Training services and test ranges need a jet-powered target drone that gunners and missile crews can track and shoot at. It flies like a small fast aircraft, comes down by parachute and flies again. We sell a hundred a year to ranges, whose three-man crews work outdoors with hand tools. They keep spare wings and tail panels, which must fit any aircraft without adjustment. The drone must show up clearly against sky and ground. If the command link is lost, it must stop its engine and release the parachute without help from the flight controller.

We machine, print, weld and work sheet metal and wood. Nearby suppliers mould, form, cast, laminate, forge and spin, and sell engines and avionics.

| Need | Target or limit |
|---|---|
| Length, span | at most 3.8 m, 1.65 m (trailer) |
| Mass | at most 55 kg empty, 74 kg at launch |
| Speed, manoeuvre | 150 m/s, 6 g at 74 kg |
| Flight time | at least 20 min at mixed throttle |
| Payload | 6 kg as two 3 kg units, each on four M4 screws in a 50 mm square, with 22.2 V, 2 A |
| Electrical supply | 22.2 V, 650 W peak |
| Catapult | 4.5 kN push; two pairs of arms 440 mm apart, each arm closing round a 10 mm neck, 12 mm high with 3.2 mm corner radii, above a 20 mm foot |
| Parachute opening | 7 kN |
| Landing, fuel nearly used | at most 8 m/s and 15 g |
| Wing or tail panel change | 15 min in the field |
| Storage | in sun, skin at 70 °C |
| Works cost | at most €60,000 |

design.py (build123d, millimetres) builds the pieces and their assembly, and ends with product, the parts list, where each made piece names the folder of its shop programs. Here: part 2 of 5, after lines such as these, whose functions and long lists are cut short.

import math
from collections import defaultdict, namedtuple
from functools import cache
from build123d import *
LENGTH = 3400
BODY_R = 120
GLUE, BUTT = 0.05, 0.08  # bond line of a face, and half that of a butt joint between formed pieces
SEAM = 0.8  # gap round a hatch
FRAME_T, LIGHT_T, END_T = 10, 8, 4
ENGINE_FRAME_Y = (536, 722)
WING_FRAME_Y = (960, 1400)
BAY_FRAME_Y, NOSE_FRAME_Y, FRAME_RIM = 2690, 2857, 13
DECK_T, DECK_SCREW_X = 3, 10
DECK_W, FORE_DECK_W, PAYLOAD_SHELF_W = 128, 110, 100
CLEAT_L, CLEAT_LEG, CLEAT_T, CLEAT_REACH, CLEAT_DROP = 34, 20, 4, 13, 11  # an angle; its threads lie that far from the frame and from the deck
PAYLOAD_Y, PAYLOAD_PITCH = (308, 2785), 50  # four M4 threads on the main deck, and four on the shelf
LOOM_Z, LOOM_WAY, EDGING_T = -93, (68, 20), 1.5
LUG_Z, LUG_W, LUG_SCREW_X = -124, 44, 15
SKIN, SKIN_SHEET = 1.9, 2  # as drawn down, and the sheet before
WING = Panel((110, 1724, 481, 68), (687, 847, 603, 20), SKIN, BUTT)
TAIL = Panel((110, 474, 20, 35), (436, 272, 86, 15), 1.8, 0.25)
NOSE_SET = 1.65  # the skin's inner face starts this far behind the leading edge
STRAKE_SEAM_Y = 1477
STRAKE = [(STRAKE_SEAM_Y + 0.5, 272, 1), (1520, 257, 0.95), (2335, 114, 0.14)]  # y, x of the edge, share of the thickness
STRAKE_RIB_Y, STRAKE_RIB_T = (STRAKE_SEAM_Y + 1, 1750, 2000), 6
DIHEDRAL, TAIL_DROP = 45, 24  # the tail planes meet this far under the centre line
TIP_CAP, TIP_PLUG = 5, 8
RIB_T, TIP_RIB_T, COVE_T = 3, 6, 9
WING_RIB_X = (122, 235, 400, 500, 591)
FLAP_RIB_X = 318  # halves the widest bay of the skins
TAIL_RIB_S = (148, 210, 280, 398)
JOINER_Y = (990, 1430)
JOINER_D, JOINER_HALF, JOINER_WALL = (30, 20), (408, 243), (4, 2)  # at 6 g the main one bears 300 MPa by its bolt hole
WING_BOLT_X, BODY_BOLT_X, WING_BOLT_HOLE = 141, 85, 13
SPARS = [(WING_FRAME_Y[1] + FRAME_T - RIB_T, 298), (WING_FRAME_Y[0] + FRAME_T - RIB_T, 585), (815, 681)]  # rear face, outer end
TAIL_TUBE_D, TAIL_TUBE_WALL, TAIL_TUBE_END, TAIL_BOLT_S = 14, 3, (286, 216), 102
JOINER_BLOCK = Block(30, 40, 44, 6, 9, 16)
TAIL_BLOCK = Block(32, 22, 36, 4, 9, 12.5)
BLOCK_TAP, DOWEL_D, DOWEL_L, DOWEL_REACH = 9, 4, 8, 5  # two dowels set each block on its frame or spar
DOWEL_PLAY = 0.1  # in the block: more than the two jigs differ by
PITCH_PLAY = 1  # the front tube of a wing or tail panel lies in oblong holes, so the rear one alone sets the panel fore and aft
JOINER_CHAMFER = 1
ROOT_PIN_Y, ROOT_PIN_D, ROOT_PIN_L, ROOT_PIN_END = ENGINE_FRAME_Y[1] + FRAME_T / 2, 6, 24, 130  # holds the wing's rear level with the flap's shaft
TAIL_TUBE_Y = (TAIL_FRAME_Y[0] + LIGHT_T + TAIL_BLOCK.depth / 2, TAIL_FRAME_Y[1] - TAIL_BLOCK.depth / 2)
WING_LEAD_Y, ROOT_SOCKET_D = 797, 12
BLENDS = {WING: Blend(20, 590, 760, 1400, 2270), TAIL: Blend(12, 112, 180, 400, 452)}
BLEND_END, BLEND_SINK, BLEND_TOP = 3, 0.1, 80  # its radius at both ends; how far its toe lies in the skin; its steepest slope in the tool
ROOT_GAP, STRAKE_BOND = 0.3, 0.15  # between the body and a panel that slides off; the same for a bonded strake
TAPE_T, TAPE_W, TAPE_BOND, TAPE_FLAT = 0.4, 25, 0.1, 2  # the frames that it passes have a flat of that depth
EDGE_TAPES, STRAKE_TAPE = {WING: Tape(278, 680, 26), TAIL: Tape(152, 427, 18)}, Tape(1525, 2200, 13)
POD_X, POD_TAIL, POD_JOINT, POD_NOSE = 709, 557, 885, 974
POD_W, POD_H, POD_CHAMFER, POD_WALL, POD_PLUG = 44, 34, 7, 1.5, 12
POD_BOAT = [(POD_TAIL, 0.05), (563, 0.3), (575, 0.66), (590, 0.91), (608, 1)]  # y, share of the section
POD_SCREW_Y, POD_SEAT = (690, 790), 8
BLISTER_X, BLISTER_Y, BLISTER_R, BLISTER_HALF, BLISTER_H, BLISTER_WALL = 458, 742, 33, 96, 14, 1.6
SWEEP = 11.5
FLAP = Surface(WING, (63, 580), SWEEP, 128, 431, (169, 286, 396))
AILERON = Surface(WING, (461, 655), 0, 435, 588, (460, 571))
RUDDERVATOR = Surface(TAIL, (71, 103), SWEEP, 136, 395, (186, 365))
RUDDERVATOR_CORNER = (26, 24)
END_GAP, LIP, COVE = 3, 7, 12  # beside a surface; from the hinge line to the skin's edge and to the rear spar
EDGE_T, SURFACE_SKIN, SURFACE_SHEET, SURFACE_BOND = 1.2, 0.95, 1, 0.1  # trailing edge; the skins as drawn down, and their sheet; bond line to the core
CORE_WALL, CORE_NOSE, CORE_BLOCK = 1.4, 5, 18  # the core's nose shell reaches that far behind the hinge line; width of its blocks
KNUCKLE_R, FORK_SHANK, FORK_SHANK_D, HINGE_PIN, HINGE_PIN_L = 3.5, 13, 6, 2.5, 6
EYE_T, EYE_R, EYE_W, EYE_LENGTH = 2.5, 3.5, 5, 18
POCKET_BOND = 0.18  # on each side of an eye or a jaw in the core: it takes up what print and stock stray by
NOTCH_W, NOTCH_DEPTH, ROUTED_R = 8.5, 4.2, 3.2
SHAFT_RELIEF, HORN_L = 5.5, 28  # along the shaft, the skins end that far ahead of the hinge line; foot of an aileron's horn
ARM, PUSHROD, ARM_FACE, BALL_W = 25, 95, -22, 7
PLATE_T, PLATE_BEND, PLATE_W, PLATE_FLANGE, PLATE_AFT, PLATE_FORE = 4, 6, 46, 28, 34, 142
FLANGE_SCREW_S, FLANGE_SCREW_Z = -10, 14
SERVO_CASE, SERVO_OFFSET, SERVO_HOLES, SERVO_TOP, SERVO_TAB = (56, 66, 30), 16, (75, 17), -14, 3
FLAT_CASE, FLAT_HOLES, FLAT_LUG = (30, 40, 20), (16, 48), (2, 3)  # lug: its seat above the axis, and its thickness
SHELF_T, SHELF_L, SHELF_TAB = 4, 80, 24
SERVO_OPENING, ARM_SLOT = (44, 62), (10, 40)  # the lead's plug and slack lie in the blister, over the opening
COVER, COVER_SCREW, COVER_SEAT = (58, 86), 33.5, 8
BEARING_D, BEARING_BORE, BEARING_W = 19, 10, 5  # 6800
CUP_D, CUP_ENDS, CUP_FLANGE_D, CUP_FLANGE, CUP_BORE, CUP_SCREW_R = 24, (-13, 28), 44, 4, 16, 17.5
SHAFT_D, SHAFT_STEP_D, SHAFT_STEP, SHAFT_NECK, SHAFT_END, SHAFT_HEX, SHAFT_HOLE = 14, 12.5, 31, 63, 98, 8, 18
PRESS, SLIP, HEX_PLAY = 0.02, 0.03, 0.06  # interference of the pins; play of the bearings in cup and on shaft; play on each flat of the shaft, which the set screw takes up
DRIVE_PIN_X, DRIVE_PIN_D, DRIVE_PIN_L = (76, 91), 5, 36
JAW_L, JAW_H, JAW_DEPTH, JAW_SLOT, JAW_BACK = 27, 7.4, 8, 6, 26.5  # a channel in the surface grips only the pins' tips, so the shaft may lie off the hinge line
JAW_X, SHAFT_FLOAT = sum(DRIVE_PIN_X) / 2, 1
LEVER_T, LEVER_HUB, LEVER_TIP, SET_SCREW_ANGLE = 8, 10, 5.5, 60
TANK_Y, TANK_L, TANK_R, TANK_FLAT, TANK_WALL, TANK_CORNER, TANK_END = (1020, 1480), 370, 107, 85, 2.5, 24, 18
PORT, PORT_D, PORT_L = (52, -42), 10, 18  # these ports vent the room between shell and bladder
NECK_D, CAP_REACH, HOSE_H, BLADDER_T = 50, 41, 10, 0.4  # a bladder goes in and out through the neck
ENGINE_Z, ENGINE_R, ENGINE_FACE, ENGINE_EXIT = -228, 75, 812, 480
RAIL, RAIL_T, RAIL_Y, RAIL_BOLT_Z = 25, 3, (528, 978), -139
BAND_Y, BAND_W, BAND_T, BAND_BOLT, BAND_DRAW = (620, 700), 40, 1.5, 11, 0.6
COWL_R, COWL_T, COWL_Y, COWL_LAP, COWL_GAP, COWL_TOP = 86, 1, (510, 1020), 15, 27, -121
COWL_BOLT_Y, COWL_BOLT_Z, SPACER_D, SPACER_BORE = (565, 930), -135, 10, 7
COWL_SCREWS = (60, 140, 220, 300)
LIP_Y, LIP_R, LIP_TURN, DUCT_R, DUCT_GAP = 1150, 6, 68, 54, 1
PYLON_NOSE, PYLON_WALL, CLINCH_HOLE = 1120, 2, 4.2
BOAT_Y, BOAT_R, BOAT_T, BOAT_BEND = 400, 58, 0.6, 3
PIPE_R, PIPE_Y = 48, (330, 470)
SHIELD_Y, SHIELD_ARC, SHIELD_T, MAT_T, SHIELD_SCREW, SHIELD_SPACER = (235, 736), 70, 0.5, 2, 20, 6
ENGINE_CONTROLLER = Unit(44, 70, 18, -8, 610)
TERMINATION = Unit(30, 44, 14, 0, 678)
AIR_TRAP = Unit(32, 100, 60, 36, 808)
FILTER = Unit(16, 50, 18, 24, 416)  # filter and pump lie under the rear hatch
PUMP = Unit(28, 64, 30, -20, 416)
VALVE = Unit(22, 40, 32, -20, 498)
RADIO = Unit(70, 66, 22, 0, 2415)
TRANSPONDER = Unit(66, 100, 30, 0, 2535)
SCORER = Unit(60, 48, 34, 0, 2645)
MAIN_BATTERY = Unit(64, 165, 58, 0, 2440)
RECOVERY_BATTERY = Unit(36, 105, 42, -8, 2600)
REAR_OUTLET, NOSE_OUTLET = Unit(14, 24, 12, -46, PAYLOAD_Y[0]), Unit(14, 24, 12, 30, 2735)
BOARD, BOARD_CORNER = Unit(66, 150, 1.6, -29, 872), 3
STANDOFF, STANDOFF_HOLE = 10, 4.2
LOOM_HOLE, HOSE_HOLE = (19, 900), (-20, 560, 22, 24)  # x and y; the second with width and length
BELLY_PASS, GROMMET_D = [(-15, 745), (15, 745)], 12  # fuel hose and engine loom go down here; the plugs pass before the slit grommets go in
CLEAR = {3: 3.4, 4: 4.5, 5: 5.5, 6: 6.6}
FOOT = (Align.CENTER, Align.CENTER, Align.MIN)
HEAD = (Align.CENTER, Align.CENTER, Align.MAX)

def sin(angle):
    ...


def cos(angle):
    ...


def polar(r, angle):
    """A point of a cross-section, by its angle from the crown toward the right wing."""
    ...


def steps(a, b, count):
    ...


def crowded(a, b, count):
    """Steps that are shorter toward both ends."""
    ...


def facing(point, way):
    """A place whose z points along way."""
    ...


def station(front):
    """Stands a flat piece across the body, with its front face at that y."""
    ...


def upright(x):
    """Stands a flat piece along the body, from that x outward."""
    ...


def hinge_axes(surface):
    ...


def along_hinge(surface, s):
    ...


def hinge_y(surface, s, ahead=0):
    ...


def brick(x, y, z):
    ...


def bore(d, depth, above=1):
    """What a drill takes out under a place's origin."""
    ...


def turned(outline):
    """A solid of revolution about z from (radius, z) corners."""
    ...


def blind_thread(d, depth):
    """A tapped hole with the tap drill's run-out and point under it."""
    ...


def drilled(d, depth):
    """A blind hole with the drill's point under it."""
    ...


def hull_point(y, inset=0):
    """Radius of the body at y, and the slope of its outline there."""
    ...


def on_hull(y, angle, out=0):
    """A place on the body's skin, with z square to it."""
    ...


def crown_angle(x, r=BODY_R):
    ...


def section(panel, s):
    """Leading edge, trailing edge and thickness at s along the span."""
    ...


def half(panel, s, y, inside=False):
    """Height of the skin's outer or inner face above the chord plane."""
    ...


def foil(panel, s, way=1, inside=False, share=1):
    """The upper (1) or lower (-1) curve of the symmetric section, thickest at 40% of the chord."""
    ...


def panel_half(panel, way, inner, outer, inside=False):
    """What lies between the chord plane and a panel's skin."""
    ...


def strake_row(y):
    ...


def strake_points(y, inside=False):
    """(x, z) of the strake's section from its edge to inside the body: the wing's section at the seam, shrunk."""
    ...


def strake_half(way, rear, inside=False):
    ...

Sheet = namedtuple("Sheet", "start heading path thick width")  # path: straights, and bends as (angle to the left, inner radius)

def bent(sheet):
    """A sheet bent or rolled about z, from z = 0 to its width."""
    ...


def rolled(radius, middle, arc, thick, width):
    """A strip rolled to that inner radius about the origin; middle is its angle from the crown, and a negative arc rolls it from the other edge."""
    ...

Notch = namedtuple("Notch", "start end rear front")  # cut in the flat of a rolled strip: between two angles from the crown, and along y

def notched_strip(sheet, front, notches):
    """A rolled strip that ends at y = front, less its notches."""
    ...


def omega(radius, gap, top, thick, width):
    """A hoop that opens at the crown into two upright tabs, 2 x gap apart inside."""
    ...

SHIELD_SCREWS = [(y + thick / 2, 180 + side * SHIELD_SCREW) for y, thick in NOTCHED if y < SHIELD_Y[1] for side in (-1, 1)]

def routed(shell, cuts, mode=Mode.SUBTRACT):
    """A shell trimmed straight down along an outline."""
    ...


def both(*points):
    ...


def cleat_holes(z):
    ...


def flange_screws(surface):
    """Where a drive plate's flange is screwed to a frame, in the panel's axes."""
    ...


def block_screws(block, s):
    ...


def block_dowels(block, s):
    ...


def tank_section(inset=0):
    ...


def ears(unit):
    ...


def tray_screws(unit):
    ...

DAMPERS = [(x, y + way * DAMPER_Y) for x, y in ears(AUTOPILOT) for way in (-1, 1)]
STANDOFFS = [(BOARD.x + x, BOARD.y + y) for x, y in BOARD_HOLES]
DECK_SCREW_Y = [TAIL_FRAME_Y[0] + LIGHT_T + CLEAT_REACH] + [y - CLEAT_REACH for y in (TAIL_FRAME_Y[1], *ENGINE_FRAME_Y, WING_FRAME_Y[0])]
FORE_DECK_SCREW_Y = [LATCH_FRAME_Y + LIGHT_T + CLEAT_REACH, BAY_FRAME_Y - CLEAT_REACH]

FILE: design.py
SHELF_SCREW_Y = [BAY_FRAME_Y + LIGHT_T + CLEAT_REACH, NOSE_FRAME_Y - CLEAT_REACH]


def deck(width, sills, threads, windows, payload=None):
    """sills: the y of its screws; threads: M3; payload: the y of the middle of four M4 threads."""
    with BuildPart() as part:
        with BuildSketch():
            with Locations((0, (sills[0] + sills[-1]) / 2)):
                RectangleRounded(width, sills[-1] - sills[0] + 14, 5)
            with Locations(both(*[(DECK_SCREW_X, y) for y in sills])):
                Circle(CLEAR[4] / 2, mode=Mode.SUBTRACT)
            with Locations(threads):
                Circle(3 / 2, mode=Mode.SUBTRACT)
            if payload:
                with Locations((0, payload)), GridLocations(PAYLOAD_PITCH, PAYLOAD_PITCH, 2, 2):
                    Circle(4 / 2, mode=Mode.SUBTRACT)
            for x, y, w, l in windows:
                with Locations((x, y)):
                    RectangleRounded(w, l, min(w / 3, 6), mode=Mode.SUBTRACT)
        extrude(amount=DECK_T)
    return part.part


def make_main_deck():
    threads = DAMPERS + [ear for unit in (ENGINE_CONTROLLER, TERMINATION, AIR_TRAP, FILTER, PUMP, VALVE, REAR_OUTLET) for ear in ears(unit)]
    windows = [HOSE_HOLE, (BOARD.x, BOARD.y, 40, 110), (0, PAYLOAD_Y[0], 36, 56), (30, 478, 50, 66), (42, 578, 28, 60), (42, 665, 28, 80), (-42, 670, 28, 70), (46, 905, 18, 56)]
    with BuildPart() as part:
        add(deck(DECK_W, DECK_SCREW_Y, threads, windows, PAYLOAD_Y[0]))
        with Locations([(x, y, DECK_T) for x, y in STANDOFFS]):
            Hole(STANDOFF_HOLE / 2)
        with Locations((*BELLY_PASS[1], DECK_T)):
            Hole(GROMMET_D / 2)
        with BuildSketch():
            with Locations(LOOM_HOLE):
                SlotOverall(*LOOM_WAY, rotation=90)
        extrude(amount=DECK_T, mode=Mode.SUBTRACT)
    return part.part


def make_fore_deck():
    trays = [(unit.x + x, unit.y + y) for unit in (MAIN_BATTERY, RECOVERY_BATTERY) for x, y in tray_screws(unit)]
    return deck(FORE_DECK_W, FORE_DECK_SCREW_Y, trays + [ear for unit in (RADIO, TRANSPONDER, SCORER) for ear in ears(unit)], [])


def make_payload_shelf():
    return deck(PAYLOAD_SHELF_W, SHELF_SCREW_Y, ears(NOSE_OUTLET), [(0, PAYLOAD_Y[1], 36, 80)], PAYLOAD_Y[1])


def make_deck_cleat():
    """An angle with its corner on the x axis. It keeps the deck's screws clear of the frames, so that a straight driver reaches them."""
    with BuildPart() as part:
        with BuildSketch(Plane.YZ):
            Rectangle(CLEAT_LEG, CLEAT_T, align=(Align.MIN, Align.MAX))
            Rectangle(CLEAT_T, CLEAT_LEG, align=(Align.MIN, Align.MAX))
        extrude(amount=CLEAT_L / 2, both=True)
        add([Pos(x, y, 0) * bore(4, CLEAT_T + 1) for x, y in both((DECK_SCREW_X, CLEAT_REACH))], mode=Mode.SUBTRACT)
        add([at * bore(4, CLEAT_T + 1) for at in through_frame(cleat_holes(-CLEAT_DROP), 0, AFT)], mode=Mode.SUBTRACT)
    return part.part


def block_bore(tube_d, play=0):
    with BuildSketch() as outline:
        SlotOverall(tube_d + 0.1 + play, tube_d + 0.1) if play else Circle(tube_d / 2 + 0.05)
    return outline.sketch


def dowel_seats(block):
    return through_frame(block_dowels(block, 0), -block.depth / 2, AFT)


def tube_block(block, tube_d, play=0):
    """The tube runs along x, with that play along y; the lock bolt comes down z into a thread; the -y face takes four screws and two dowels."""
    seat = Plane.YZ * block_bore(tube_d, play)
    with BuildPart() as part:
        Box(block.length, block.depth, block.height)
        extrude(seat.faces(), amount=block.length, both=True, mode=Mode.SUBTRACT)
        chamfer([edge for end in part.faces().filter_by(Axis.X) for edge in end.inner_wires()[0].edges()], 0.8)
        Cylinder(block.bolt / 2, block.height, mode=Mode.SUBTRACT)
        Cylinder(CLEAR[block.bolt] / 2, block.height, align=FOOT, mode=Mode.SUBTRACT)
        add([facing((x, -block.depth / 2, z), (0, -1, 0)) * blind_thread(4, BLOCK_TAP) for x, z in block_screws(block, 0)], mode=Mode.SUBTRACT)
        add([at * drilled(DOWEL_D + DOWEL_PLAY, DOWEL_REACH + 0.5) for at in dowel_seats(block)], mode=Mode.SUBTRACT)
    return part.part


def make_main_joiner_block():
    return tube_block(JOINER_BLOCK, JOINER_D[0])


def make_front_joiner_block():
    return tube_block(JOINER_BLOCK, JOINER_D[1], PITCH_PLAY)


def make_tail_fitting():
    return tube_block(TAIL_BLOCK, TAIL_TUBE_D)


def make_front_tail_fitting():
    return tube_block(TAIL_BLOCK, TAIL_TUBE_D, PITCH_PLAY)


def tube(d, wall, start, end, holes, lead_in=0):
    """holes: x and diameter of each cross hole."""
    with BuildPart() as part:
        with BuildSketch(Plane.YZ.offset(start)):
            Circle(d / 2)
            Circle(d / 2 - wall, mode=Mode.SUBTRACT)
        extrude(amount=end - start)
        if lead_in:
            chamfer(part.edges().filter_by(GeomType.CIRCLE).group_by(SortBy.RADIUS)[-1], lead_in)
        for x, hole in holes:
            with Locations((x, 0, 0)):
                Cylinder(hole / 2, 2 * d, mode=Mode.SUBTRACT)
    return part.part


def joiner_holes(k):
    hole = JOINER_BLOCK.bolt + 0.2
    return both((BODY_BOLT_X, hole), (WING_BOLT_X, hole + k * PITCH_PLAY))


def joiner(k):
    return tube(JOINER_D[k], JOINER_WALL[k], -JOINER_HALF[k], JOINER_HALF[k], joiner_holes(k), JOINER_CHAMFER)


def make_main_joiner():
    return joiner(0)


def make_front_joiner():
    return joiner(1)


def tail_tube(k):
    return tube(TAIL_TUBE_D, TAIL_TUBE_WALL, TAIL_BOLT_S - TAIL_BLOCK.length / 2, TAIL_TUBE_END[k], [(TAIL_BOLT_S, TAIL_BLOCK.bolt + 0.2 + k * PITCH_PLAY)])


def make_rear_tail_tube():
    return tail_tube(0)


def make_front_tail_tube():
    return tail_tube(1)


# ================================================================ Wings, strakes and tail panels


def strake_height(x, y, inside=False):
    points = strake_points(y, inside)
    curve, low, high = Edge.make_spline([Vector(p) for p in points], parameters=list(range(len(points)))), 0, 1
    for _ in range(20):
        k = (low + high) / 2
        low, high = (k, high) if (curve @ k).X > x else (low, k)
    return (curve @ k).Y


def skin_height(panel, s, y, inside=False):
    """Ahead of the seam, the wing goes on as the strake."""
    return strake_height(s, y, inside) if panel is WING and y > STRAKE_SEAM_Y + 10 else half(panel, s, y, inside)


def body_axis(panel, way):
    """Where the body's centre line lies in a panel's section; the upper (1) or lower (-1) skin is on top."""
    return Vector(0, 0) if panel is WING else Vector(TAIL_DROP * sin(DIHEDRAL), way * TAIL_DROP * cos(DIHEDRAL))


@cache
def blend_arc(panel, way, y, inside=False):
    """Centre and radius at y of the arc that touches body and skin, and the skin's slope under it. At its two ends it dips under the skin."""
    size, axis = BLENDS[panel], body_axis(panel, way)
    share = sin(90 * min((y - size.rear) / (size.full - size.rear), (size.front - y) / (size.front - size.fade), 1)) ** 2
    radius, dip = BLEND_END + (size.radius - BLEND_END) * share, BLEND_END * (1 - share) ** 16
    s, reach = BODY_R + axis.X, hull_point(y)[0] + radius
    for face in (False, False, False, False, inside):
        slope = math.degrees(math.atan(skin_height(panel, s - 0.5, y, face) - skin_height(panel, s + 0.5, y, face)))
        r = radius + panel.skin * face
        n = skin_height(panel, s, y, face) + r / cos(slope) - BLEND_SINK
        s = s if face else axis.X + math.sqrt(reach**2 - (n - axis.Y) ** 2)
    return Vector(s, n - dip), r, slope


def blended(panel, way, s, y, inside=False):
    """Height of a skin's outer or inner face near the root, with the blend."""
    flat = skin_height(panel, s, y, inside)
    if not BLENDS[panel].rear < y < BLENDS[panel].front:
        return flat
    centre, r, _ = blend_arc(panel, way, y, inside)
    return flat if s > centre.X else max(flat, centre.Y - math.sqrt(r**2 - min(centre.X - s, r * sin(BLEND_TOP)) ** 2))


@cache
def blend(panel, way, rear, front, inside=False):
    """What lies under the blend from rear to front: lofted through its arcs, with a ramp down inside the body."""
    sections = []
    for y in crowded(rear, front, 28):
        centre, r, slope = blend_arc(panel, way, y, inside)
        toe, middle, top = (centre - Vector(polar(r, angle)) for angle in steps(slope, BLEND_TOP, 2))
        corners = [toe, middle, top, top - Vector(8, 0), Vector(top.X - 70, -10), Vector(toe.X, -10), toe]
        corners = [Vector(p.X, y, way * p.Y) for p in corners]
        sections.append(Wire([Edge.make_three_point_arc(*corners[:3]), *Wire.make_polygon(corners[2:], close=False).edges()]))
    return Solid.make_loft(sections)


def panel_blend(panel, way, inside=False):
    return blend(panel, way, BLENDS[panel].rear, min(BLENDS[panel].front, STRAKE_SEAM_Y + 5), inside)


def strake_blend(way, inside=False):
    return blend(WING, way, STRAKE_SEAM_Y - 5, BLENDS[WING].front, inside)


def root_line(panel, way, ys, gap):
    """(s, y) along which a skin is trimmed to the body; way is 1 for the upper skin."""
    axis, line = body_axis(panel, way), []
    for y in ys:
        low, high = axis.X + 80, axis.X + BODY_R + 10
        for _ in range(13):
            s = (low + high) / 2
            inner, outer = (max(blended(panel, way, s, y, inside), 0) for inside in (True, False))
            n = min(max(axis.Y, inner), outer)
            low, high = (s, high) if math.hypot(s - gap - axis.X, n - axis.Y) < hull_point(y)[0] else (low, s)
        line.append((high, y))
    return line


def skin_cuts(panel, way, front, surfaces):
    """What the router takes off a skin: the root, and the bay of the control surfaces."""
    inner, edge = panel.root[0] - 80, surfaces[-1].outer + END_GAP
    root = root_line(panel, way, crowded(hinge_y(surfaces[0], BODY_R) - 10, front, 32), ROOT_GAP)
    bay = [(inner, hinge_y(surfaces[0], inner, LIP))] + [(s.outer + END_GAP - (s is not surfaces[-1]), 0) for s in surfaces]
    bay[1:] = [(x, hinge_y(s, x, LIP)) for (x, _), s in zip(bay[1:], surfaces)]
    with BuildSketch() as cuts:
        Polygon(*bay[::-1], (inner, 0), (edge, 0), align=None)
        fillet(cuts.vertices().group_by(Axis.X)[-1].sort_by(Axis.Y)[-1], 3.2)
        with BuildLine():
            line = Spline(root)
            Polyline(line @ 1, (root[-1][0], front + 30), (inner, front + 30), (inner, root[0][1]), line @ 0)
        make_face()
    return cuts.sketch


@cache
def wing_cuts(top):
    trim = skin_cuts(WING, 1, STRAKE_SEAM_Y + 5, [FLAP, AILERON])
    with BuildSketch() as cuts:
        add(trim)
        if top:
            with Locations([(WING_BOLT_X, y) for y in JOINER_Y]):
                Circle(WING_BOLT_HOLE / 2)
            with Locations((BLISTER_X, AILERON.pivot[1] + PUSHROD)):
                RectangleRounded(*SERVO_OPENING, 10)
        else:  # the servo comes out here
            with Locations((BLISTER_X, AILERON.pivot[1] + PUSHROD)):
                RectangleRounded(*COVER, 6)
    return cuts.sketch


@cache
def tail_cuts(way):
    return skin_cuts(TAIL, way, section(TAIL, 133)[0] + 2, [RUDDERVATOR])


def panel_skin(panel, way, cuts, front):
    root, tip = panel.root[0] - 10, panel.tip[0]
    with BuildPart() as part:
        add([panel_half(panel, way, root, tip - BUTT), panel_blend(panel, way)])
        add(brick((0, tip), (0, front), sorted((way * BUTT, way * BODY_R))), mode=Mode.INTERSECT)
        extrude(cuts.faces(), amount=BODY_R, dir=(0, 0, 1), both=True, mode=Mode.SUBTRACT)
        add(panel_half(panel, way, root - 1, tip + 1, True), mode=Mode.SUBTRACT)
        add(panel_blend(panel, way, True), mode=Mode.SUBTRACT)
    return part.part


def make_right_wing_upper_skin():
    return panel_skin(WING, 1, wing_cuts(True), STRAKE_SEAM_Y)


def make_right_wing_lower_skin():
    return panel_skin(WING, -1, wing_cuts(False), STRAKE_SEAM_Y)


def make_left_wing_upper_skin():
    return mirror(make_right_wing_upper_skin(), Plane.YZ)


def make_left_wing_lower_skin():
    return mirror(make_right_wing_lower_skin(), Plane.YZ)


def make_right_tail_upper_skin():
    return panel_skin(TAIL, 1, tail_cuts(1), TAIL.root[1] + 10)


def make_right_tail_lower_skin():
    return panel_skin(TAIL, -1, tail_cuts(-1), TAIL.root[1] + 10)


def make_left_tail_upper_skin():
    return mirror(make_right_tail_upper_skin(), Plane.XY)


def make_left_tail_lower_skin():
    return mirror(make_right_tail_lower_skin(), Plane.XY)


@cache
def strake_cuts():
    line, inner = root_line(WING, 1, steps(STRAKE[0][0] - 10, STRAKE[2][0] + 10, 20), STRAKE_BOND), WING.root[0] - 80
    with BuildSketch() as cuts:
        with BuildLine():
            root = Spline(line)
            Polyline(root @ 1, (inner, line[-1][1]), (inner, line[0][1]), root @ 0)
        make_face()
    return cuts.sketch


def make_strake_skin():
    """The upper skin on the right and, turned over, the lower one on the left."""
    rear, cuts = STRAKE[0][0], strake_cuts()
    with BuildPart() as part:
        add([strake_half(1, rear - 1), strake_blend(1)])
        add(brick((0, WING.tip[0]), (rear, LENGTH), (BUTT, BODY_R)), mode=Mode.INTERSECT)
        extrude(cuts.faces(), amount=BODY_R, dir=(0, 0, 1), both=True, mode=Mode.SUBTRACT)
        add(strake_half(1, rear - 1, True), mode=Mode.SUBTRACT)
        add(strake_blend(1, True), mode=Mode.SUBTRACT)
    return part.part


def make_mirrored_strake_skin():
    return mirror(make_strake_skin(), Plane.XY)


def web(heights):
    """The outline of a rib or spar: (place, half height) along it, the same above and below."""
    with BuildSketch() as outline:
        with BuildLine():
            top, bottom = Spline(heights), Spline([(u, -h) for u, h in heights])
            Line(top @ 0, bottom @ 0)
            Line(top @ 1, bottom @ 1)
        make_face()
    return outline.sketch


def tape_section(height, edge, reach):
    """A fold of tape inside a leading edge; height gives the skin's inner face at each place behind that edge."""
    nose, low = edge - reach, edge
    for _ in range(12):
        nose, low = ((nose + low) / 2, low) if height((nose + low) / 2) > 3 * TAPE_T else (nose, (nose + low) / 2)
    outer, inner = (web([(u, height(u) - TAPE_BOND - t) for u in steps(nose - t, edge - reach - t, 5)]) for t in (0, TAPE_T))
    return (outer - inner).face()


def make_edge_tape(panel):
    start, end, reach = EDGE_TAPES[panel]
    sections = [upright(s) * tape_section(lambda y: half(panel, s, y, True), section(panel, s)[0], reach) for s in steps(start, end, 6)]
    with BuildPart() as part:
        loft(sections)
    return part.part


def make_strake_tape():
    start, end, reach = STRAKE_TAPE
    sections = [station(y) * tape_section(lambda x: strake_height(x, y, True), strake_row(y)[0] - SKIN, reach - SKIN) for y in steps(start, end, 8)]
    with BuildPart() as part:
        loft(sections)
    return part.part


def room(panel, ss, ys):
    """Half the height that a web between those faces may have."""
    return min(half(panel, s, y, True) for s in ss for y in ys) - panel.bond


def rib(panel, s, rear, front=None, thick=RIB_T, holes=(), laps=(), lighten=True, root=False):
    """A rib from s outward, between rear and front (or the tape in the nose). holes: (y, diameter) or (y, diameter, play along y); laps: rear faces of the spars that cross it.
    A root rib reaches up into the blends."""
    lead, tape = section(panel, s + thick)[0] - NOSE_SET, EDGE_TAPES[panel]
    while room(panel, (s, s + thick), [rear]) < 1:
        rear += 1
    front = front or math.floor(lead - tape.reach * (tape.start < s < tape.end))
    while room(panel, (s, s + thick), [front]) < 1.5:
        front -= 1
    ys = [lead - v**2 for v in steps(math.sqrt(lead - rear), math.sqrt(lead - front), 36 if root else 14)]
    outline = web([(y, blended(panel, 1, s + thick, y, True) - panel.bond if root else room(panel, (s, s + thick), [y])) for y in ys])
    taken = [(y, d / 2 + 14) for y, d, *_ in holes] + [(y, 12) for y, _ in SPARS if panel is WING]
    with BuildPart() as part:
        with BuildSketch():
            add(outline)
            for y, d, *play in holes:
                with Locations((y, 0)):
                    SlotOverall(d + play[0], d, mode=Mode.SUBTRACT) if play else Circle(d / 2, mode=Mode.SUBTRACT)
            for y in laps:
                with Locations((y + RIB_T / 2, 0)):
                    Rectangle(RIB_T + 0.2, 50, align=(Align.CENTER, Align.MAX), mode=Mode.SUBTRACT)
            for y in range(round(rear) + 30, round(front) - 20, 46) if lighten else ():
                r = min(math.floor(room(panel, [s + thick], [y]) - 5), 17)
                if r >= 5 and all(abs(y - at) > r + keep for at, keep in taken):
                    with Locations((y, 0)):
                        Circle(r, mode=Mode.SUBTRACT)
        extrude(amount=thick)
    return part.part


def behind_rib(surface, s):
    return hinge_y(surface, s + RIB_T, COVE + COVE_T) + GLUE


JOINER_HOLES = [(JOINER_Y[0], JOINER_D[0] + 0.2), (JOINER_Y[1], JOINER_D[1] + 0.2, PITCH_PLAY)]
LEAD_HOLE = (WING_LEAD_Y, GROMMET_D)
SHELF_Y = AILERON.pivot[1] + PUSHROD
COVER_SCREWS = [(BLISTER_X, SHELF_Y + way * COVER_SCREW) for way in (-1, 1)]


def shelf_rib(blank):
    with BuildPart() as part:
        add(blank)
        with Locations((SHELF_Y, 0)):
            Box(SHELF_TAB + 0.2, SHELF_T + 0.2, 4 * RIB_T, mode=Mode.SUBTRACT)
    return part.part


def make_wing_root_rib():
    return rib(WING, WING_RIB_X[0], 607, STRAKE_SEAM_Y - 4, holes=JOINER_HOLES + [(WING_LEAD_Y, ROOT_SOCKET_D + 1), (ROOT_PIN_Y, ROOT_PIN_D + 0.1, 2 * PITCH_PLAY)], root=True)


def make_wing_inner_rib():
    return rib(WING, WING_RIB_X[1], behind_rib(FLAP, WING_RIB_X[1]), STRAKE_SEAM_Y - 4, holes=JOINER_HOLES + [LEAD_HOLE], laps=[y for y, _ in SPARS])


def make_wing_flap_rib():
    return rib(WING, FLAP_RIB_X, behind_rib(FLAP, FLAP_RIB_X), holes=[(JOINER_Y[0], JOINER_D[0] + 1), LEAD_HOLE], laps=[y for y, _ in SPARS[1:]])


def make_wing_middle_rib():
    return shelf_rib(rib(WING, WING_RIB_X[2], behind_rib(FLAP, WING_RIB_X[2]), holes=[JOINER_HOLES[0], LEAD_HOLE, (SHELF_Y, SHELF_T / 2)], laps=[y for y, _ in SPARS[1:]]))


def make_wing_servo_rib():
    return shelf_rib(rib(WING, WING_RIB_X[3], behind_rib(AILERON, WING_RIB_X[3]), holes=[(SHELF_Y, SHELF_T / 2)], laps=[y for y, _ in SPARS[1:]]))


def make_wing_outer_rib():
    return rib(WING, WING_RIB_X[4], WING.tip[2], laps=[SPARS[2][0]], lighten=False)


def make_wing_tip_rib():
    return rib(WING, WING.tip[0] - TIP_RIB_T, WING.tip[2], thick=TIP_RIB_T, holes=[(y, 4) for y in POD_SCREW_Y], lighten=False)


def spar(k):
    (y, end), start = SPARS[k], WING_RIB_X[0] + RIB_T
    faces = (y, y + RIB_T)
    outline = web([(x, room(WING, [x], faces)) for x in (end - (end - start) * v**1.6 for v in steps(1, 0, 14))])
    ribs = [x + RIB_T / 2 for x in (*WING_RIB_X[1:], FLAP_RIB_X) if x < end]
    with BuildPart() as part:
        with BuildSketch():
            add(outline)
            with Locations([(x, 0) for x in ribs]):
                Rectangle(RIB_T + 0.2, 50, align=(Align.CENTER, Align.MIN), mode=Mode.SUBTRACT)
            if k < 2:
                with Locations(block_screws(JOINER_BLOCK, WING_BOLT_X)):
                    Circle(CLEAR[4] / 2, mode=Mode.SUBTRACT)
                with Locations(block_dowels(JOINER_BLOCK, WING_BOLT_X)):
                    Circle((DOWEL_D - PRESS) / 2, mode=Mode.SUBTRACT)
            for x in range(190, end - 30, 40):
                r = math.floor(room(WING, [x], faces) / 2)
                if r >= 5 and all(abs(x - at) > r + 12 for at in ribs):
                    with Locations((x, 0)):
                        Circle(r, mode=Mode.SUBTRACT)
        extrude(amount=RIB_T)
    return part.part


def make_front_spar():
    return spar(0)


def make_main_spar():
    return spar(1)


def make_rear_spar():
    return spar(2)


def hinge_spar(surface, start, end):
    """Closes the panel ahead of a surface, and takes the hinge forks. Drawn along the hinge line."""
    heights = []
    for u in steps(along_hinge(surface, start), along_hinge(surface, end), 6):
        corners = [(hinge_axes(surface) * Pos(u, ahead)).position for ahead in (COVE, COVE + COVE_T)]
        heights.append((u, min(room(surface.panel, [p.X], [p.Y]) for p in corners)))
    outline = web(heights)
    with BuildPart() as part:
        with BuildSketch():
            add(outline)
            with Locations([(along_hinge(surface, s), 0) for s in surface.hinges]):
                Circle(FORK_SHANK_D / 2 + 0.1, mode=Mode.SUBTRACT)
        extrude(amount=COVE_T)
    return part.part


def make_flap_spar():
    return hinge_spar(FLAP, FLAP.inner + 5, FLAP.outer + END_GAP)


def make_aileron_spar():
    return hinge_spar(AILERON, AILERON.inner, WING_RIB_X[4])


def make_ruddervator_spar():
    return hinge_spar(RUDDERVATOR, RUDDERVATOR.inner + 5, TAIL_RIB_S[3])

def seam_rib(height, edge, thick, short=0):
    """A rib across a strake or the wing's front end, from the body's side outward; it stops that far short of the edge."""
    end = math.floor(edge - short)
    while height(end) < 1.5:
        end -= 1
    outline = web([(x, height(x)) for x in (edge - v**2 for v in steps(math.sqrt(edge - WING.root[0]), math.sqrt(edge - end), 10))])
    with BuildPart() as part:
        with BuildSketch():
            add(outline)
            Circle(BODY_R, mode=Mode.SUBTRACT)
        extrude(amount=thick)
    return part.part


def strake_rib(y):
    front = y + STRAKE_RIB_T
    return seam_rib(lambda x: strake_height(x, front, True) - GLUE, strake_row(front)[0] - 1, STRAKE_RIB_T, STRAKE_TAPE.reach * (y > STRAKE_TAPE.start))


def make_wing_front_rib():
    return seam_rib(lambda x: room(WING, [x], [STRAKE_SEAM_Y]), STRAKE[0][1] - 1, RIB_T)


def make_rear_strake_rib():
    return strake_rib(STRAKE_RIB_Y[0])


def make_middle_strake_rib():
    return strake_rib(STRAKE_RIB_Y[1])


def make_front_strake_rib():
    return strake_rib(STRAKE_RIB_Y[2])


def tail_rib(k, tubes):
    return rib(TAIL, TAIL_RIB_S[k], behind_rib(RUDDERVATOR, TAIL_RIB_S[k]), holes=[(y, TAIL_TUBE_D + 0.2) for y in TAIL_TUBE_Y[:tubes]])


def make_tail_root_rib():
    return tail_rib(0, 2)


def make_tail_inner_rib():
    return tail_rib(1, 2)


def make_tail_middle_rib():
    return tail_rib(2, 1)


def make_tail_outer_rib():
    return rib(TAIL, TAIL_RIB_S[3], TAIL.tip[2], lighten=False)


def make_tail_tip():
    s = TAIL.tip[0]
    plug = upright(s - TIP_PLUG) * rib(TAIL, s - TIP_PLUG, TAIL.tip[2], thick=TIP_PLUG, lighten=False)
    pairs = [[foil(TAIL, s + TIP_CAP * sin(a), way, share=cos(a) * 0.7 + 0.3) for way in (1, -1)] for a in (0, 30, 60, 85)]
    with BuildPart() as part:
        add(Solid.make_loft([Wire([top, Edge.make_line(top @ 1, bottom @ 1), bottom]) for top, bottom in pairs]))
        add(plug)
    return part.part


def make_servo_shelf():
    start, end, x = WING_RIB_X[2] + RIB_T, WING_RIB_X[3], AILERON.pivot[0]
    with BuildPart() as part:
        with BuildSketch():
            with Locations(((start + end) / 2, SHELF_Y)):
                Rectangle(end - start, SHELF_L)
                Rectangle(end - start + 2 * RIB_T, SHELF_TAB)
            with Locations((x + ARM_FACE - 3, SHELF_Y)):
                Rectangle(SERVO_TOP + FLAT_CASE[0] - ARM_FACE + 4, FLAT_CASE[1] + 1, align=(Align.MIN, Align.CENTER), mode=Mode.SUBTRACT)
            with Locations([(x + u, SHELF_Y + v) for u, v in flat_servo_holes()] + COVER_SCREWS):
                Circle(3 / 2, mode=Mode.SUBTRACT)
        extrude(amount=SHELF_T)
    return part.part


def make_right_servo_cover():
    """Flush with the lower skin, on two bosses that bear on the servo's shelf."""
    span = BLISTER_X - COVER[0], BLISTER_X + COVER[0]
    outer, inner = panel_half(WING, -1, *span), panel_half(WING, -1, *span, True)
    with BuildPart() as part:
        with BuildSketch(Plane.XY.offset(-SHELF_T / 2)):
            with Locations((BLISTER_X, SHELF_Y)):
                RectangleRounded(COVER[0] - 2 * SEAM, COVER[1] - 2 * SEAM, 6 - SEAM)
            with Locations((AILERON.pivot[0] + ARM_FACE + ARM_T / 2, SHELF_Y)):
                RectangleRounded(*ARM_SLOT, 4, mode=Mode.SUBTRACT)
        extrude(amount=-ARM)
        add(inner, mode=Mode.SUBTRACT)
        with Locations([(x, y, -SHELF_T / 2) for x, y in COVER_SCREWS]):
            Cylinder(5, ARM, align=HEAD)
        add(outer, mode=Mode.INTERSECT)
        with Locations([facing((x, y, -ARM), (0, 0, -1)) for x, y in COVER_SCREWS]):
            CounterBoreHole(CLEAR[3] / 2, 3.2, ARM - COVER_SEAT, ARM)
    return part.part


def make_left_servo_cover():
    return mirror(make_right_servo_cover(), Plane.YZ)


def make_right_blister():
    rise = [half(WING, BLISTER_X, BLISTER_Y + way * 70) for way in (-1, 0, 1)]
    at = Pos(BLISTER_X, BLISTER_Y, rise[1] + BLISTER_H - BLISTER_R) * Rot(math.degrees(math.atan2(rise[2] - rise[0], 140)), 0, 0)
    wing = panel_half(WING, 1, WING.root[0], WING.tip[0])
    with BuildPart() as part:
        for wall, mode in ((0, Mode.ADD), (BLISTER_WALL, Mode.SUBTRACT)):
            with BuildSketch(Plane(at)):
                Ellipse(BLISTER_R - wall, BLISTER_HALF - 2 * wall)
                split(bisect_by=Plane.YZ)
            revolve(axis=Axis.Y.located(at), mode=mode)
        split(bisect_by=Plane.XY.offset(1))
        add(wing, mode=Mode.SUBTRACT)
    return part.part


def make_left_blister():
    return mirror(make_right_blister(), Plane.YZ)


def pod_section(y, share=1, inset=0):
    w, h, c = POD_W / 2 - inset, POD_H / 2 - inset, POD_CHAMFER - 0.6 * inset
    corners = [(w, c - h), (w, h - c), (w - c, h), (c - w, h), (-w, h - c), (-w, c - h), (c - w, -h), (w - c, -h)]
    return Face(Wire.make_polygon([(x * share, y, z * share) for x, z in corners]))


def make_pod():
    boat = POD_BOAT[-1][0]
    with BuildPart() as part:
        loft([pod_section(y, share) for y, share in POD_BOAT])
        extrude(pod_section(boat), POD_JOINT - boat, dir=(0, 1, 0))
        extrude(pod_section(boat, inset=POD_WALL), POD_JOINT - boat, dir=(0, 1, 0), mode=Mode.SUBTRACT)
        loft([pod_section(POD_BOAT[2][0], 0.55), pod_section(POD_BOAT[3][0], 0.8), pod_section(boat, inset=POD_WALL)], ruled=True, mode=Mode.SUBTRACT)
        with Locations([facing((POD_W / 2, y, 0), (1, 0, 0)) for y in POD_SCREW_Y]):
            Cylinder(5.5, POD_W, align=HEAD)
            CounterBoreHole(CLEAR[4] / 2, 4, POD_W - POD_SEAT, POD_W)
    return part.part


def make_pod_nose():
    with BuildPart() as part:
        loft([pod_section(POD_JOINT), pod_section(POD_NOSE, 0.05)], ruled=True)
        extrude(pod_section(POD_JOINT, inset=POD_WALL + 0.15), POD_PLUG, dir=(0, -1, 0))
        loft([pod_section(POD_JOINT - POD_PLUG, 0.8), pod_section(POD_JOINT + 6, 0.8), pod_section(POD_NOSE - 16, 0.1)], ruled=True, mode=Mode.SUBTRACT)
    return part.part


# ================================================================ Control surfaces, hinges and drives


def surface_section(surface, u, inset=0, edge=EDGE_T):
    """A round nose on the hinge line and a wedge to the trailing edge; with inset, a face under it, which ends where it is edge thick."""
    at = (hinge_axes(surface) * Pos(u, 0)).position
    r, chord = half(surface.panel, at.X, at.Y), 100
    for _ in range(4):
        chord = (at.Y - section(surface.panel, at.X + chord * sin(surface.sweep))[1]) / cos(surface.sweep)
    chord *= (r - inset - edge / 2) / (r - EDGE_T / 2)
    r -= inset
    nose = Edge.make_three_point_arc((u, 0, r), (u, r, 0), (u, 0, -r))
    return Wire([nose, *Wire.make_polygon([(u, 0, -r), (u, -chord, -edge / 2), (u, -chord, edge / 2), (u, 0, r)], close=False).edges()])


def surface_body(surface, inset=0, edge=EDGE_T):
    """In the hinge's axes, and longer than the surface at both ends."""
    ends = along_hinge(surface, surface.inner) - 30, along_hinge(surface, surface.outer) + 30
    return Solid.make_loft([surface_section(surface, u, inset, edge) for u in ends], ruled=True)


def surface_span(surface, low=-BODY_R, high=BODY_R):
    return brick((surface.inner, surface.outer), (0, LENGTH), (low, high))


def surface_cuts(surface, shaft=False, horn=False):
    """What the router takes off a surface's skin, in the panel's axes: the hinges' notches, and room for the shaft or the horn."""
    with BuildSketch() as cuts:
        with Locations(hinge_axes(surface)):
            with Locations([(along_hinge(surface, s), -NOTCH_DEPTH) for s in surface.hinges]):
                RectangleRounded(NOTCH_W, 30, ROUTED_R, align=(Align.CENTER, Align.MIN))
            if shaft or horn:
                with Locations((SHAFT_END + 5, SHAFT_RELIEF) if shaft else (ARM_FACE + LEVER_T + 0.5, -HORN_L - 0.5)):
                    RectangleRounded(60, 60, ROUTED_R, align=(Align.MAX, Align.MIN))
        if surface is RUDDERVATOR:
            (along, ahead), s = RUDDERVATOR_CORNER, surface.inner
            heel, toe = Vector(s, section(TAIL, s)[1] + ahead), Vector(s + along, section(TAIL, s + along)[1])
            Polygon(heel * 2 - toe, (heel.X - along, 0), toe * 2 - heel, align=None)
    return cuts.sketch


def surface_skin(surface, way, cuts):
    """The upper (1) or lower (-1) skin, in the panel's axes."""
    outer, inner = (hinge_axes(surface) * body for body in (surface_body(surface), surface_body(surface, SURFACE_SKIN, BUTT)))
    with BuildPart() as part:
        add(outer)
        add(surface_span(surface, *sorted((way * BUTT, way * BODY_R))), mode=Mode.INTERSECT)
        add(inner, mode=Mode.SUBTRACT)
    return routed(part.part, cuts)


def make_flap_skin():
    """The upper skin on the right and, turned over, the lower one on the left."""
    return surface_skin(FLAP, 1, surface_cuts(FLAP, shaft=True))


def make_mirrored_flap_skin():
    return mirror(make_flap_skin(), Plane.XY)


def make_ruddervator_skin():
    return surface_skin(RUDDERVATOR, 1, surface_cuts(RUDDERVATOR, shaft=True))


def make_mirrored_ruddervator_skin():
    return mirror(make_ruddervator_skin(), Plane.XY)


def make_right_aileron_upper_skin():
    return surface_skin(AILERON, 1, surface_cuts(AILERON))


def make_right_aileron_lower_skin():
    return surface_skin(AILERON, -1, surface_cuts(AILERON, horn=True))


def make_left_aileron_upper_skin():
    return mirror(make_right_aileron_upper_skin(), Plane.XY)


def make_left_aileron_lower_skin():
    return mirror(make_right_aileron_lower_skin(), Plane.XY)


def pocket(u, width, depth, height, fan):
    """Takes a hinge eye or the drive pins; it fans out where the surface is pushed on at a slant."""
    with BuildPart() as part:
        with BuildSketch():
            Polygon((u - width / 2, 0), (u - width / 2, -depth), (u + width / 2, -depth), (u + width / 2 + depth * sin(fan) / cos(fan), 0), align=None)
        extrude(amount=height / 2, both=True)
    return part.part


def surface_core(surface, driven, fan=0):
    """The frame that both skins are bonded to, in the hinge's axes: a nose shell, thin ribs, a trailing strip, and a block for each hinge and for the drive."""
    hinges, own, inset = [along_hinge(surface, s) for s in surface.hinges], hinge_axes(surface).inverse(), SURFACE_SKIN + SURFACE_BOND
    solid, hollow, cuts = surface_body(surface, inset), surface_body(surface, inset + CORE_WALL), own * surface_cuts(surface)
    blocks = [SHAFT_END] * driven + hinges
    bays = [(a + CORE_BLOCK / 2, b - CORE_BLOCK / 2) for a, b in zip(blocks, blocks[1:]) if b - a > 2 * CORE_BLOCK]
    cells = [cell for a, b in bays for cell in ((a, (a + b - RIB_T) / 2), ((a + b + RIB_T) / 2, b))]
    with BuildPart() as part:
        add(routed(solid, cuts))
        add(own * surface_span(surface), mode=Mode.INTERSECT)
        for cell in cells:
            add(hollow & brick(cell, (-CORE_NOSE - 1, 20), (-20, 20)), mode=Mode.SUBTRACT)
            ends = [(u, surface_section(surface, u, inset + CORE_WALL).bounding_box().min.Y) for u in cell]
            with BuildSketch():
                Polygon(*ends, *[(u, -CORE_NOSE) for u in cell[::-1]], align=None)
            extrude(amount=20, both=True, mode=Mode.SUBTRACT)
        add([pocket(u, EYE_T + 2 * POCKET_BOND, EYE_LENGTH + POCKET_BOND, EYE_W + 2 * POCKET_BOND, fan) for u in hinges], mode=Mode.SUBTRACT)
        if driven:  # slots for the shaft and its pins; both are open at the root, so the panel slides off them
            with BuildSketch(Plane.YZ.offset(SHAFT_END + 5)):
                SlotCenterPoint((10, 0), (0, 0), BEARING_BORE + 2 * SHAFT_FLOAT)
                with Locations((SHAFT_RELIEF - 2, 0)):
                    Rectangle(20, 40, align=(Align.MIN, Align.CENTER))
            extrude(amount=-SHAFT_END, mode=Mode.SUBTRACT)
            add(pocket(0, 2 * DRIVE_PIN_X[1] + DRIVE_PIN_D + 2, DRIVE_PIN_L - 4, DRIVE_PIN_D + 2 * SHAFT_FLOAT, fan), mode=Mode.SUBTRACT)
            add(brick((0, JAW_X + JAW_L / 2 + POCKET_BOND), (-JAW_BACK - JAW_DEPTH - POCKET_BOND, POCKET_BOND - JAW_BACK), (-JAW_H / 2 - POCKET_BOND, JAW_H / 2 + POCKET_BOND)), mode=Mode.SUBTRACT)
    return part.part


def make_flap_core():
    return surface_core(FLAP, True)


def make_ruddervator_core():
    return surface_core(RUDDERVATOR, True, SWEEP)


def make_right_aileron_core():
    blank = surface_core(AILERON, False)
    with BuildPart() as part:
        add(blank)
        with BuildSketch(Plane.YZ.offset(ARM_FACE)):  # horn
            with Locations((0, -ARM)):
                Circle(LEVER_TIP + 0.5)
            with Locations((-2, -3), (2 - HORN_L, -1)):
                Circle(2)
            make_hull()
        extrude(amount=LEVER_T)
        add([facing((ARM_FACE, 0, -ARM), (-1, 0, 0)) * bore(d, depth) for d, depth in ((5, 7), (CLEAR[4], LEVER_T + 1))], mode=Mode.SUBTRACT)
    return part.part


def make_left_aileron_core():
    return mirror(make_right_aileron_core(), Plane.XY)


FORK_SLOT = (EYE_T + 0.3, EYE_R + 1)


def make_hinge_fork():
    """Its pin lies along x at the origin, and its shank along z."""
    end = COVE + FORK_SHANK
    with BuildPart() as part:
        with BuildSketch(Plane.XZ):
            with BuildLine():
                nose = RadiusArc((KNUCKLE_R, 0), (0, -KNUCKLE_R), KNUCKLE_R)
                Polyline(nose @ 1, (0, end), (FORK_SHANK_D / 2 - 0.5, end), (FORK_SHANK_D / 2, end - 0.5), (FORK_SHANK_D / 2, COVE), (KNUCKLE_R, COVE), nose @ 0)
            make_face()
        revolve(axis=Axis.Z)
        Box(FORK_SLOT[0], 20, 2 * FORK_SLOT[1], mode=Mode.SUBTRACT)
        Cylinder((HINGE_PIN - PRESS) / 2, 20, rotation=(0, 90, 0), mode=Mode.SUBTRACT)
    return part.part


def make_hinge_eye():
    with BuildPart() as part:
        with BuildSketch() as outline:
            Circle(EYE_R)
            Rectangle(EYE_LENGTH, EYE_W, align=(Align.MAX, Align.CENTER))
            chamfer(outline.vertices().group_by(Axis.X)[0], 1)
            Circle(HINGE_PIN / 2 + 0.02, mode=Mode.SUBTRACT)
        extrude(amount=EYE_T)
    return part.part


def drive_plate_sheet():
    """A Z in the panel's axes, about the pivot: a flange for each frame and a web square to the hinge line."""
    rear, front, bend = PLATE_T / 2 - PLATE_AFT, PLATE_FORE - PLATE_T / 2, 90 + SWEEP
    corner = (PLATE_T / 2 - rear * sin(SWEEP)) / cos(SWEEP)
    cut = (PLATE_BEND + PLATE_T / 2) * sin(bend / 2) / cos(bend / 2)
    return Sheet((corner - PLATE_FLANGE, rear), 0, [PLATE_FLANGE - cut, (bend, PLATE_BEND), (front - rear) / cos(SWEEP) - 2 * cut, (-bend, PLATE_BEND), PLATE_FLANGE - cut], PLATE_T, PLATE_W)


def servo_holes():
    return [(PUSHROD - SERVO_OFFSET + a * SERVO_HOLES[0] / 2, b * SERVO_HOLES[1] / 2) for a in (-1, 1) for b in (-1, 1)]


def cup_holes():
    return [polar(CUP_SCREW_R, angle) for angle in range(45, 360, 90)]


def make_drive_plate():
    blank = bent(drive_plate_sheet())
    with BuildPart() as part:
        add(blank)
        with BuildSketch(Plane(Pos(0, 0, PLATE_W / 2) * Rot(0, 0, SWEEP) * upright(0))):
            Circle(CUP_D / 2 + 0.2)
            with Locations((PUSHROD - SERVO_OFFSET, 0)):
                RectangleRounded(SERVO_CASE[1] + 0.6, SERVO_CASE[2] + 0.6, 1.5)
            with Locations((PUSHROD + SERVO_LEAD[1], 0)):  # lets the lead's gland pass
                Circle(GLAND_D / 2 + 0.7)
            with Locations(servo_holes() + cup_holes()):
                Circle(4 / 2)
        extrude(amount=PLATE_T, mode=Mode.SUBTRACT)
        for y, way in ((-PLATE_AFT, -1), (PLATE_FORE, 1)):
            add([facing((FLANGE_SCREW_S, y, PLATE_W / 2 + z), (0, way, 0)) * bore(4, PLATE_T + 1) for _, z in flange_screws(FLAP)], mode=Mode.SUBTRACT)
    return part.part


def cup_outline(end):
    """Outside and inside of the cup's inboard (0) or outboard (1) end, each from that end. Each seats a 6800 bearing."""
    z, way, r = CUP_ENDS[end], 1 - 2 * end, (BEARING_D + SLIP) / 2
    flange = 0 if end else -CUP_FLANGE
    outside = [(CUP_D / 2 - 0.5, z), (CUP_D / 2, z + way * 0.5), (CUP_D / 2, flange), (CUP_FLANGE_D / 2, flange)]
    return outside, [(r + 0.5, z), (r, z + way * 0.5), (r, z + way * BEARING_W), (CUP_BORE / 2, z + way * BEARING_W)]


def make_bearing_cup():
    (outside, inside), (far_outside, far_inside) = cup_outline(0), cup_outline(1)
    with BuildPart() as part:
        add(turned(outside + far_outside[::-1] + far_inside + inside[::-1]))
        with Locations(cup_holes()):
            Hole(CLEAR[4] / 2)
    return part.part


def shaft_outline():
    r, start, shoulder = (BEARING_BORE - SLIP) / 2, ARM_FACE - 1, CUP_ENDS[1]
    inner = [(r - 1.2, start), (r, start + 1.2), (r, shoulder), (SHAFT_STEP_D / 2, shoulder), (SHAFT_STEP_D / 2, SHAFT_STEP), (SHAFT_D / 2, SHAFT_STEP)]
    outer = [(r - 0.5, SHAFT_END), (r, SHAFT_END - 0.5), (r, SHAFT_NECK), (SHAFT_D / 2, SHAFT_NECK)]
    return inner, outer


HEX_END = ARM_FACE + LEVER_T


def make_torque_shaft():
    """Along z. The lever's arm and a flat of the hexagon face -y; the drive pins lie along x."""
    inner, outer = shaft_outline()
    with BuildPart() as part:
        add(turned([(0, inner[0][1]), *inner, *outer[::-1], (0, SHAFT_END)]))
        with BuildSketch(Plane.XY.offset(HEX_END)):
            Circle(SHAFT_D)
            RegularPolygon(SHAFT_HEX / 2 - HEX_PLAY, 6, major_radius=False, mode=Mode.SUBTRACT)
        extrude(amount=-20, mode=Mode.SUBTRACT)
        with Locations([(0, 0, z) for z in DRIVE_PIN_X]):
            Cylinder((DRIVE_PIN_D - PRESS) / 2, 20, rotation=(0, 90, 0), mode=Mode.SUBTRACT)
    return part.part


def make_drive_jaw():
    """A channel along x, open toward z."""
    with BuildPart() as part:
        Box(JAW_L, JAW_H, JAW_DEPTH, align=HEAD)
        Box(JAW_L, DRIVE_PIN_D + SLIP, JAW_SLOT, align=HEAD, mode=Mode.SUBTRACT)
        chamfer(part.edges().filter_by(Axis.X).group_by(Axis.Z)[-1].sort_by(Axis.Y)[1:3], 0.5)
    return part.part


def lever_outline():
    with BuildSketch() as outline:
        Circle(LEVER_HUB)
        lean = math.degrees(math.asin((LEVER_HUB - LEVER_TIP) / ARM))
        (x0, y0), (x1, y1) = polar(LEVER_HUB, 90 + lean), polar(LEVER_TIP, 90 + lean)
        Polygon((x0, y0), (-x0, y0), (-x1, y1 - ARM), (x1, y1 - ARM), align=None)
        with Locations((0, -ARM)):
            Circle(LEVER_TIP)
    return outline.sketch


def set_screw_axes(r):
    return facing((*polar(r, 180 - SET_SCREW_ANGLE), LEVER_T / 2), (*polar(1, 180 - SET_SCREW_ANGLE), 0))


def make_lever():
    outline = lever_outline()
    with BuildPart() as part:
        with BuildSketch():
            add(outline)
            RegularPolygon(SHAFT_HEX / 2, 6, major_radius=False, mode=Mode.SUBTRACT)
            with Locations((0, -ARM)):
                Circle(4 / 2, mode=Mode.SUBTRACT)
        extrude(amount=LEVER_T)
        add(set_screw_axes(LEVER_HUB + 3) * bore(4, LEVER_HUB + 2), mode=Mode.SUBTRACT)
    return part.part


# ================================================================ Fuel tank, engine mount and nacelle


def tank_body(inset=0):
    outline = tank_section(inset)
    with BuildPart() as part:
        with BuildSketch(Plane.XZ.offset(-inset)):
            add(outline)
        extrude(amount=2 * inset - TANK_L)
        fillet([edge for face in part.faces().filter_by(Axis.Y) for edge in face.edges()], TANK_END - inset)
    return part.part


TANK_PORTS = [facing((PORT[0], y, PORT[1]), (0, way, 0)) for y, way in ((0, -1), (TANK_L, 1))]
NECK_AT = Pos(0, TANK_L / 2, TANK_FLAT)


def make_fuel_tank():
    outer, inner = tank_body(), tank_body(TANK_WALL)
    with BuildPart() as part:
        add(outer)
        add(inner, mode=Mode.SUBTRACT)
        add([at * bore(PORT_D, 8) for at in TANK_PORTS] + [NECK_AT * bore(NECK_D, 8)], mode=Mode.SUBTRACT)
    return part.part


BAND_BOLT_Y = [y + way * BAND_BOLT for y in BAND_Y for way in (-1, 1)]
RAIL_SCREW_Y = [y + FRAME_T / 2 for y in (*ENGINE_FRAME_Y, WING_FRAME_Y[0])]


def make_right_engine_rail():
    """An angle with its corner on the y axis."""
    with BuildPart() as part:
        with BuildSketch(Plane.XZ.offset(-RAIL_Y[1])):
            Rectangle(RAIL, RAIL_T, align=(Align.MIN, Align.MAX))
            Rectangle(RAIL_T, RAIL, align=(Align.MIN, Align.MAX))
        extrude(amount=RAIL_Y[1] - RAIL_Y[0])
        add([Pos(LUG_SCREW_X, y, 0) * bore(CLEAR[5], RAIL_T + 1) for y in RAIL_SCREW_Y] + [Pos(*BELLY_PASS[1], 0) * bore(GROMMET_D, RAIL_T + 1)], mode=Mode.SUBTRACT)
        bolts = [(y, RAIL_BOLT_Z) for y in BAND_BOLT_Y] + [(y, COWL_BOLT_Z) for y in COWL_BOLT_Y]
        add([facing((RAIL_T, y, z - LUG_Z), (1, 0, 0)) * bore(CLEAR[6], RAIL_T + 1) for y, z in bolts], mode=Mode.SUBTRACT)
    return part.part


def make_left_engine_rail():
    return mirror(make_right_engine_rail(), Plane.YZ)


def band_sheet():
    """It stops short of the rails, so that its bolts draw it tight on the casing."""
    return omega(ENGINE_R, RAIL_T + BAND_DRAW, LUG_Z - RAIL_T - 2 - ENGINE_Z, BAND_T, BAND_W)


def make_engine_band():
    blank = bent(band_sheet())
    with BuildPart() as part:
        add(blank)
        add([facing((10, RAIL_BOLT_Z - ENGINE_Z, BAND_W / 2 + way * BAND_BOLT), (1, 0, 0)) * bore(CLEAR[6], 20) for way in (-1, 1)], mode=Mode.SUBTRACT)
    return part.part


def on_nacelle(y, angle, r):
    """A place round the engine's axis, with z outward."""
    return Pos(0, y, ENGINE_Z) * Rot(0, angle, 0) * Pos(0, 0, r)


def nacelle_axes(y):
    """z points aft along the engine's axis."""
    return Pos(0, 0, ENGINE_Z) * station(y)


COWL_SCREW_Y = (COWL_Y[0] + COWL_LAP / 2, COWL_Y[1] - COWL_LAP / 2)


def cowl_bolts(side, x=COWL_GAP + COWL_T):
    return [facing((side * x, y, COWL_BOLT_Z), (side, 0, 0)) for y in COWL_BOLT_Y]


def cowl_sheet():
    return omega(COWL_R, COWL_GAP, COWL_TOP - ENGINE_Z, COWL_T, COWL_Y[1] - COWL_Y[0])


def make_cowl():
    blank, own = bent(cowl_sheet()), nacelle_axes(COWL_Y[1]).inverse()
    with BuildPart() as part:
        add(blank)
        add([own * on_nacelle(y, angle, COWL_R + COWL_T) * bore(CLEAR[3], 4) for y in COWL_SCREW_Y for angle in COWL_SCREWS], mode=Mode.SUBTRACT)
        add([own * at * bore(CLEAR[6], 3 * COWL_GAP) for at in cowl_bolts(1)], mode=Mode.SUBTRACT)
    return part.part


def make_cowl_spacer():
    return make_ring(SPACER_BORE, SPACER_D, 0, COWL_GAP - RAIL_T)


def boat_mandrel():
    """The inside of the nacelle's tail cone, from its flat end forward."""
    mouth, shoulder = COWL_R - 0.1 - BOAT_T, COWL_Y[0] - BOAT_Y
    with BuildLine() as line:
        FilletPolyline((PIPE_R + 0.1, 0), (BOAT_R, 0), (mouth, shoulder - 2), (mouth, shoulder + COWL_LAP), radius=BOAT_BEND)
    return line.wire()


BOAT_AT = Pos(0, BOAT_Y, ENGINE_Z) * Rot(-90, 0, 0)


def spun(inside, thick):
    with BuildPart() as part:
        with BuildSketch(Plane.XZ):
            with BuildLine():
                add(inside)
                offset(amount=thick, side=Side.RIGHT)
            make_face()
        revolve(axis=Axis.Z)
    return part.part


def make_nacelle_cone():
    blank = spun(boat_mandrel(), BOAT_T)
    with BuildPart() as part:
        add(blank)
        add([BOAT_AT.inverse() * on_nacelle(COWL_SCREW_Y[0], angle, COWL_R) * bore(CLEAR[3], 4) for angle in COWL_SCREWS], mode=Mode.SUBTRACT)
    return part.part


def pipe_sheet():
    return rolled(PIPE_R - BOAT_T, 180, 359.8, BOAT_T, PIPE_Y[1] - PIPE_Y[0])


def make_exhaust_pipe():
    return bent(pipe_sheet())


def shield_sheet():
    return rolled(BODY_R + MAT_T, 180, SHIELD_ARC, SHIELD_T, SHIELD_Y[1] - SHIELD_Y[0])


def lug_notches():
    """The engine frames' lugs pass through the shield; the front notch is open."""
    arc = crown_angle(LUG_W / 2 + 1)
    return [Notch(180 - arc, 180 + arc, y - 0.5, y + FRAME_T + more) for y, more in zip(ENGINE_FRAME_Y, (0.5, 10))]


def belly_sheet(sheet, hole):
    blank, own = notched_strip(sheet, SHIELD_Y[1], lug_notches()), station(SHIELD_Y[1]).inverse()
    with BuildPart() as part:
        add(blank)
        add([own * on_hull(*spot, out=4) * bore(hole, 6) for spot in SHIELD_SCREWS], mode=Mode.SUBTRACT)
    return part.part


def make_heat_shield():
    return belly_sheet(shield_sheet(), CLEAR[3])


def lip_mandrel():
    """The inside of the intake's lip, from its front aft."""
    mouth, hole = COWL_R - 0.1 - COWL_T, DUCT_R + COWL_T + 0.1
    with BuildLine() as line:
        front = Line((hole, 0), (hole + 2, 0))
        nose = JernArc(front @ 1, (1, 0), LIP_R, LIP_TURN)
        flank = JernArc(nose @ 1, nose % 1, (mouth - (nose @ 1).X) / (1 - sin(LIP_TURN)), 90 - LIP_TURN)
        Line(flank @ 1, (mouth, LIP_Y - COWL_Y[1] + COWL_LAP))
    return line.wire()


LIP_AT = nacelle_axes(LIP_Y)


def make_intake_lip():
    blank = spun(lip_mandrel(), COWL_T)
    with BuildPart() as part:
        add(blank)
        add([LIP_AT.inverse() * on_nacelle(COWL_SCREW_Y[1], angle, COWL_R) * bore(CLINCH_HOLE, 4) for angle in COWL_SCREWS], mode=Mode.SUBTRACT)
    return part.part


def duct_sheet():
    return rolled(DUCT_R, 180, 359.8, COWL_T, LIP_Y + COWL_T - ENGINE_FACE - DUCT_GAP)


def make_intake_duct():
    return bent(duct_sheet())
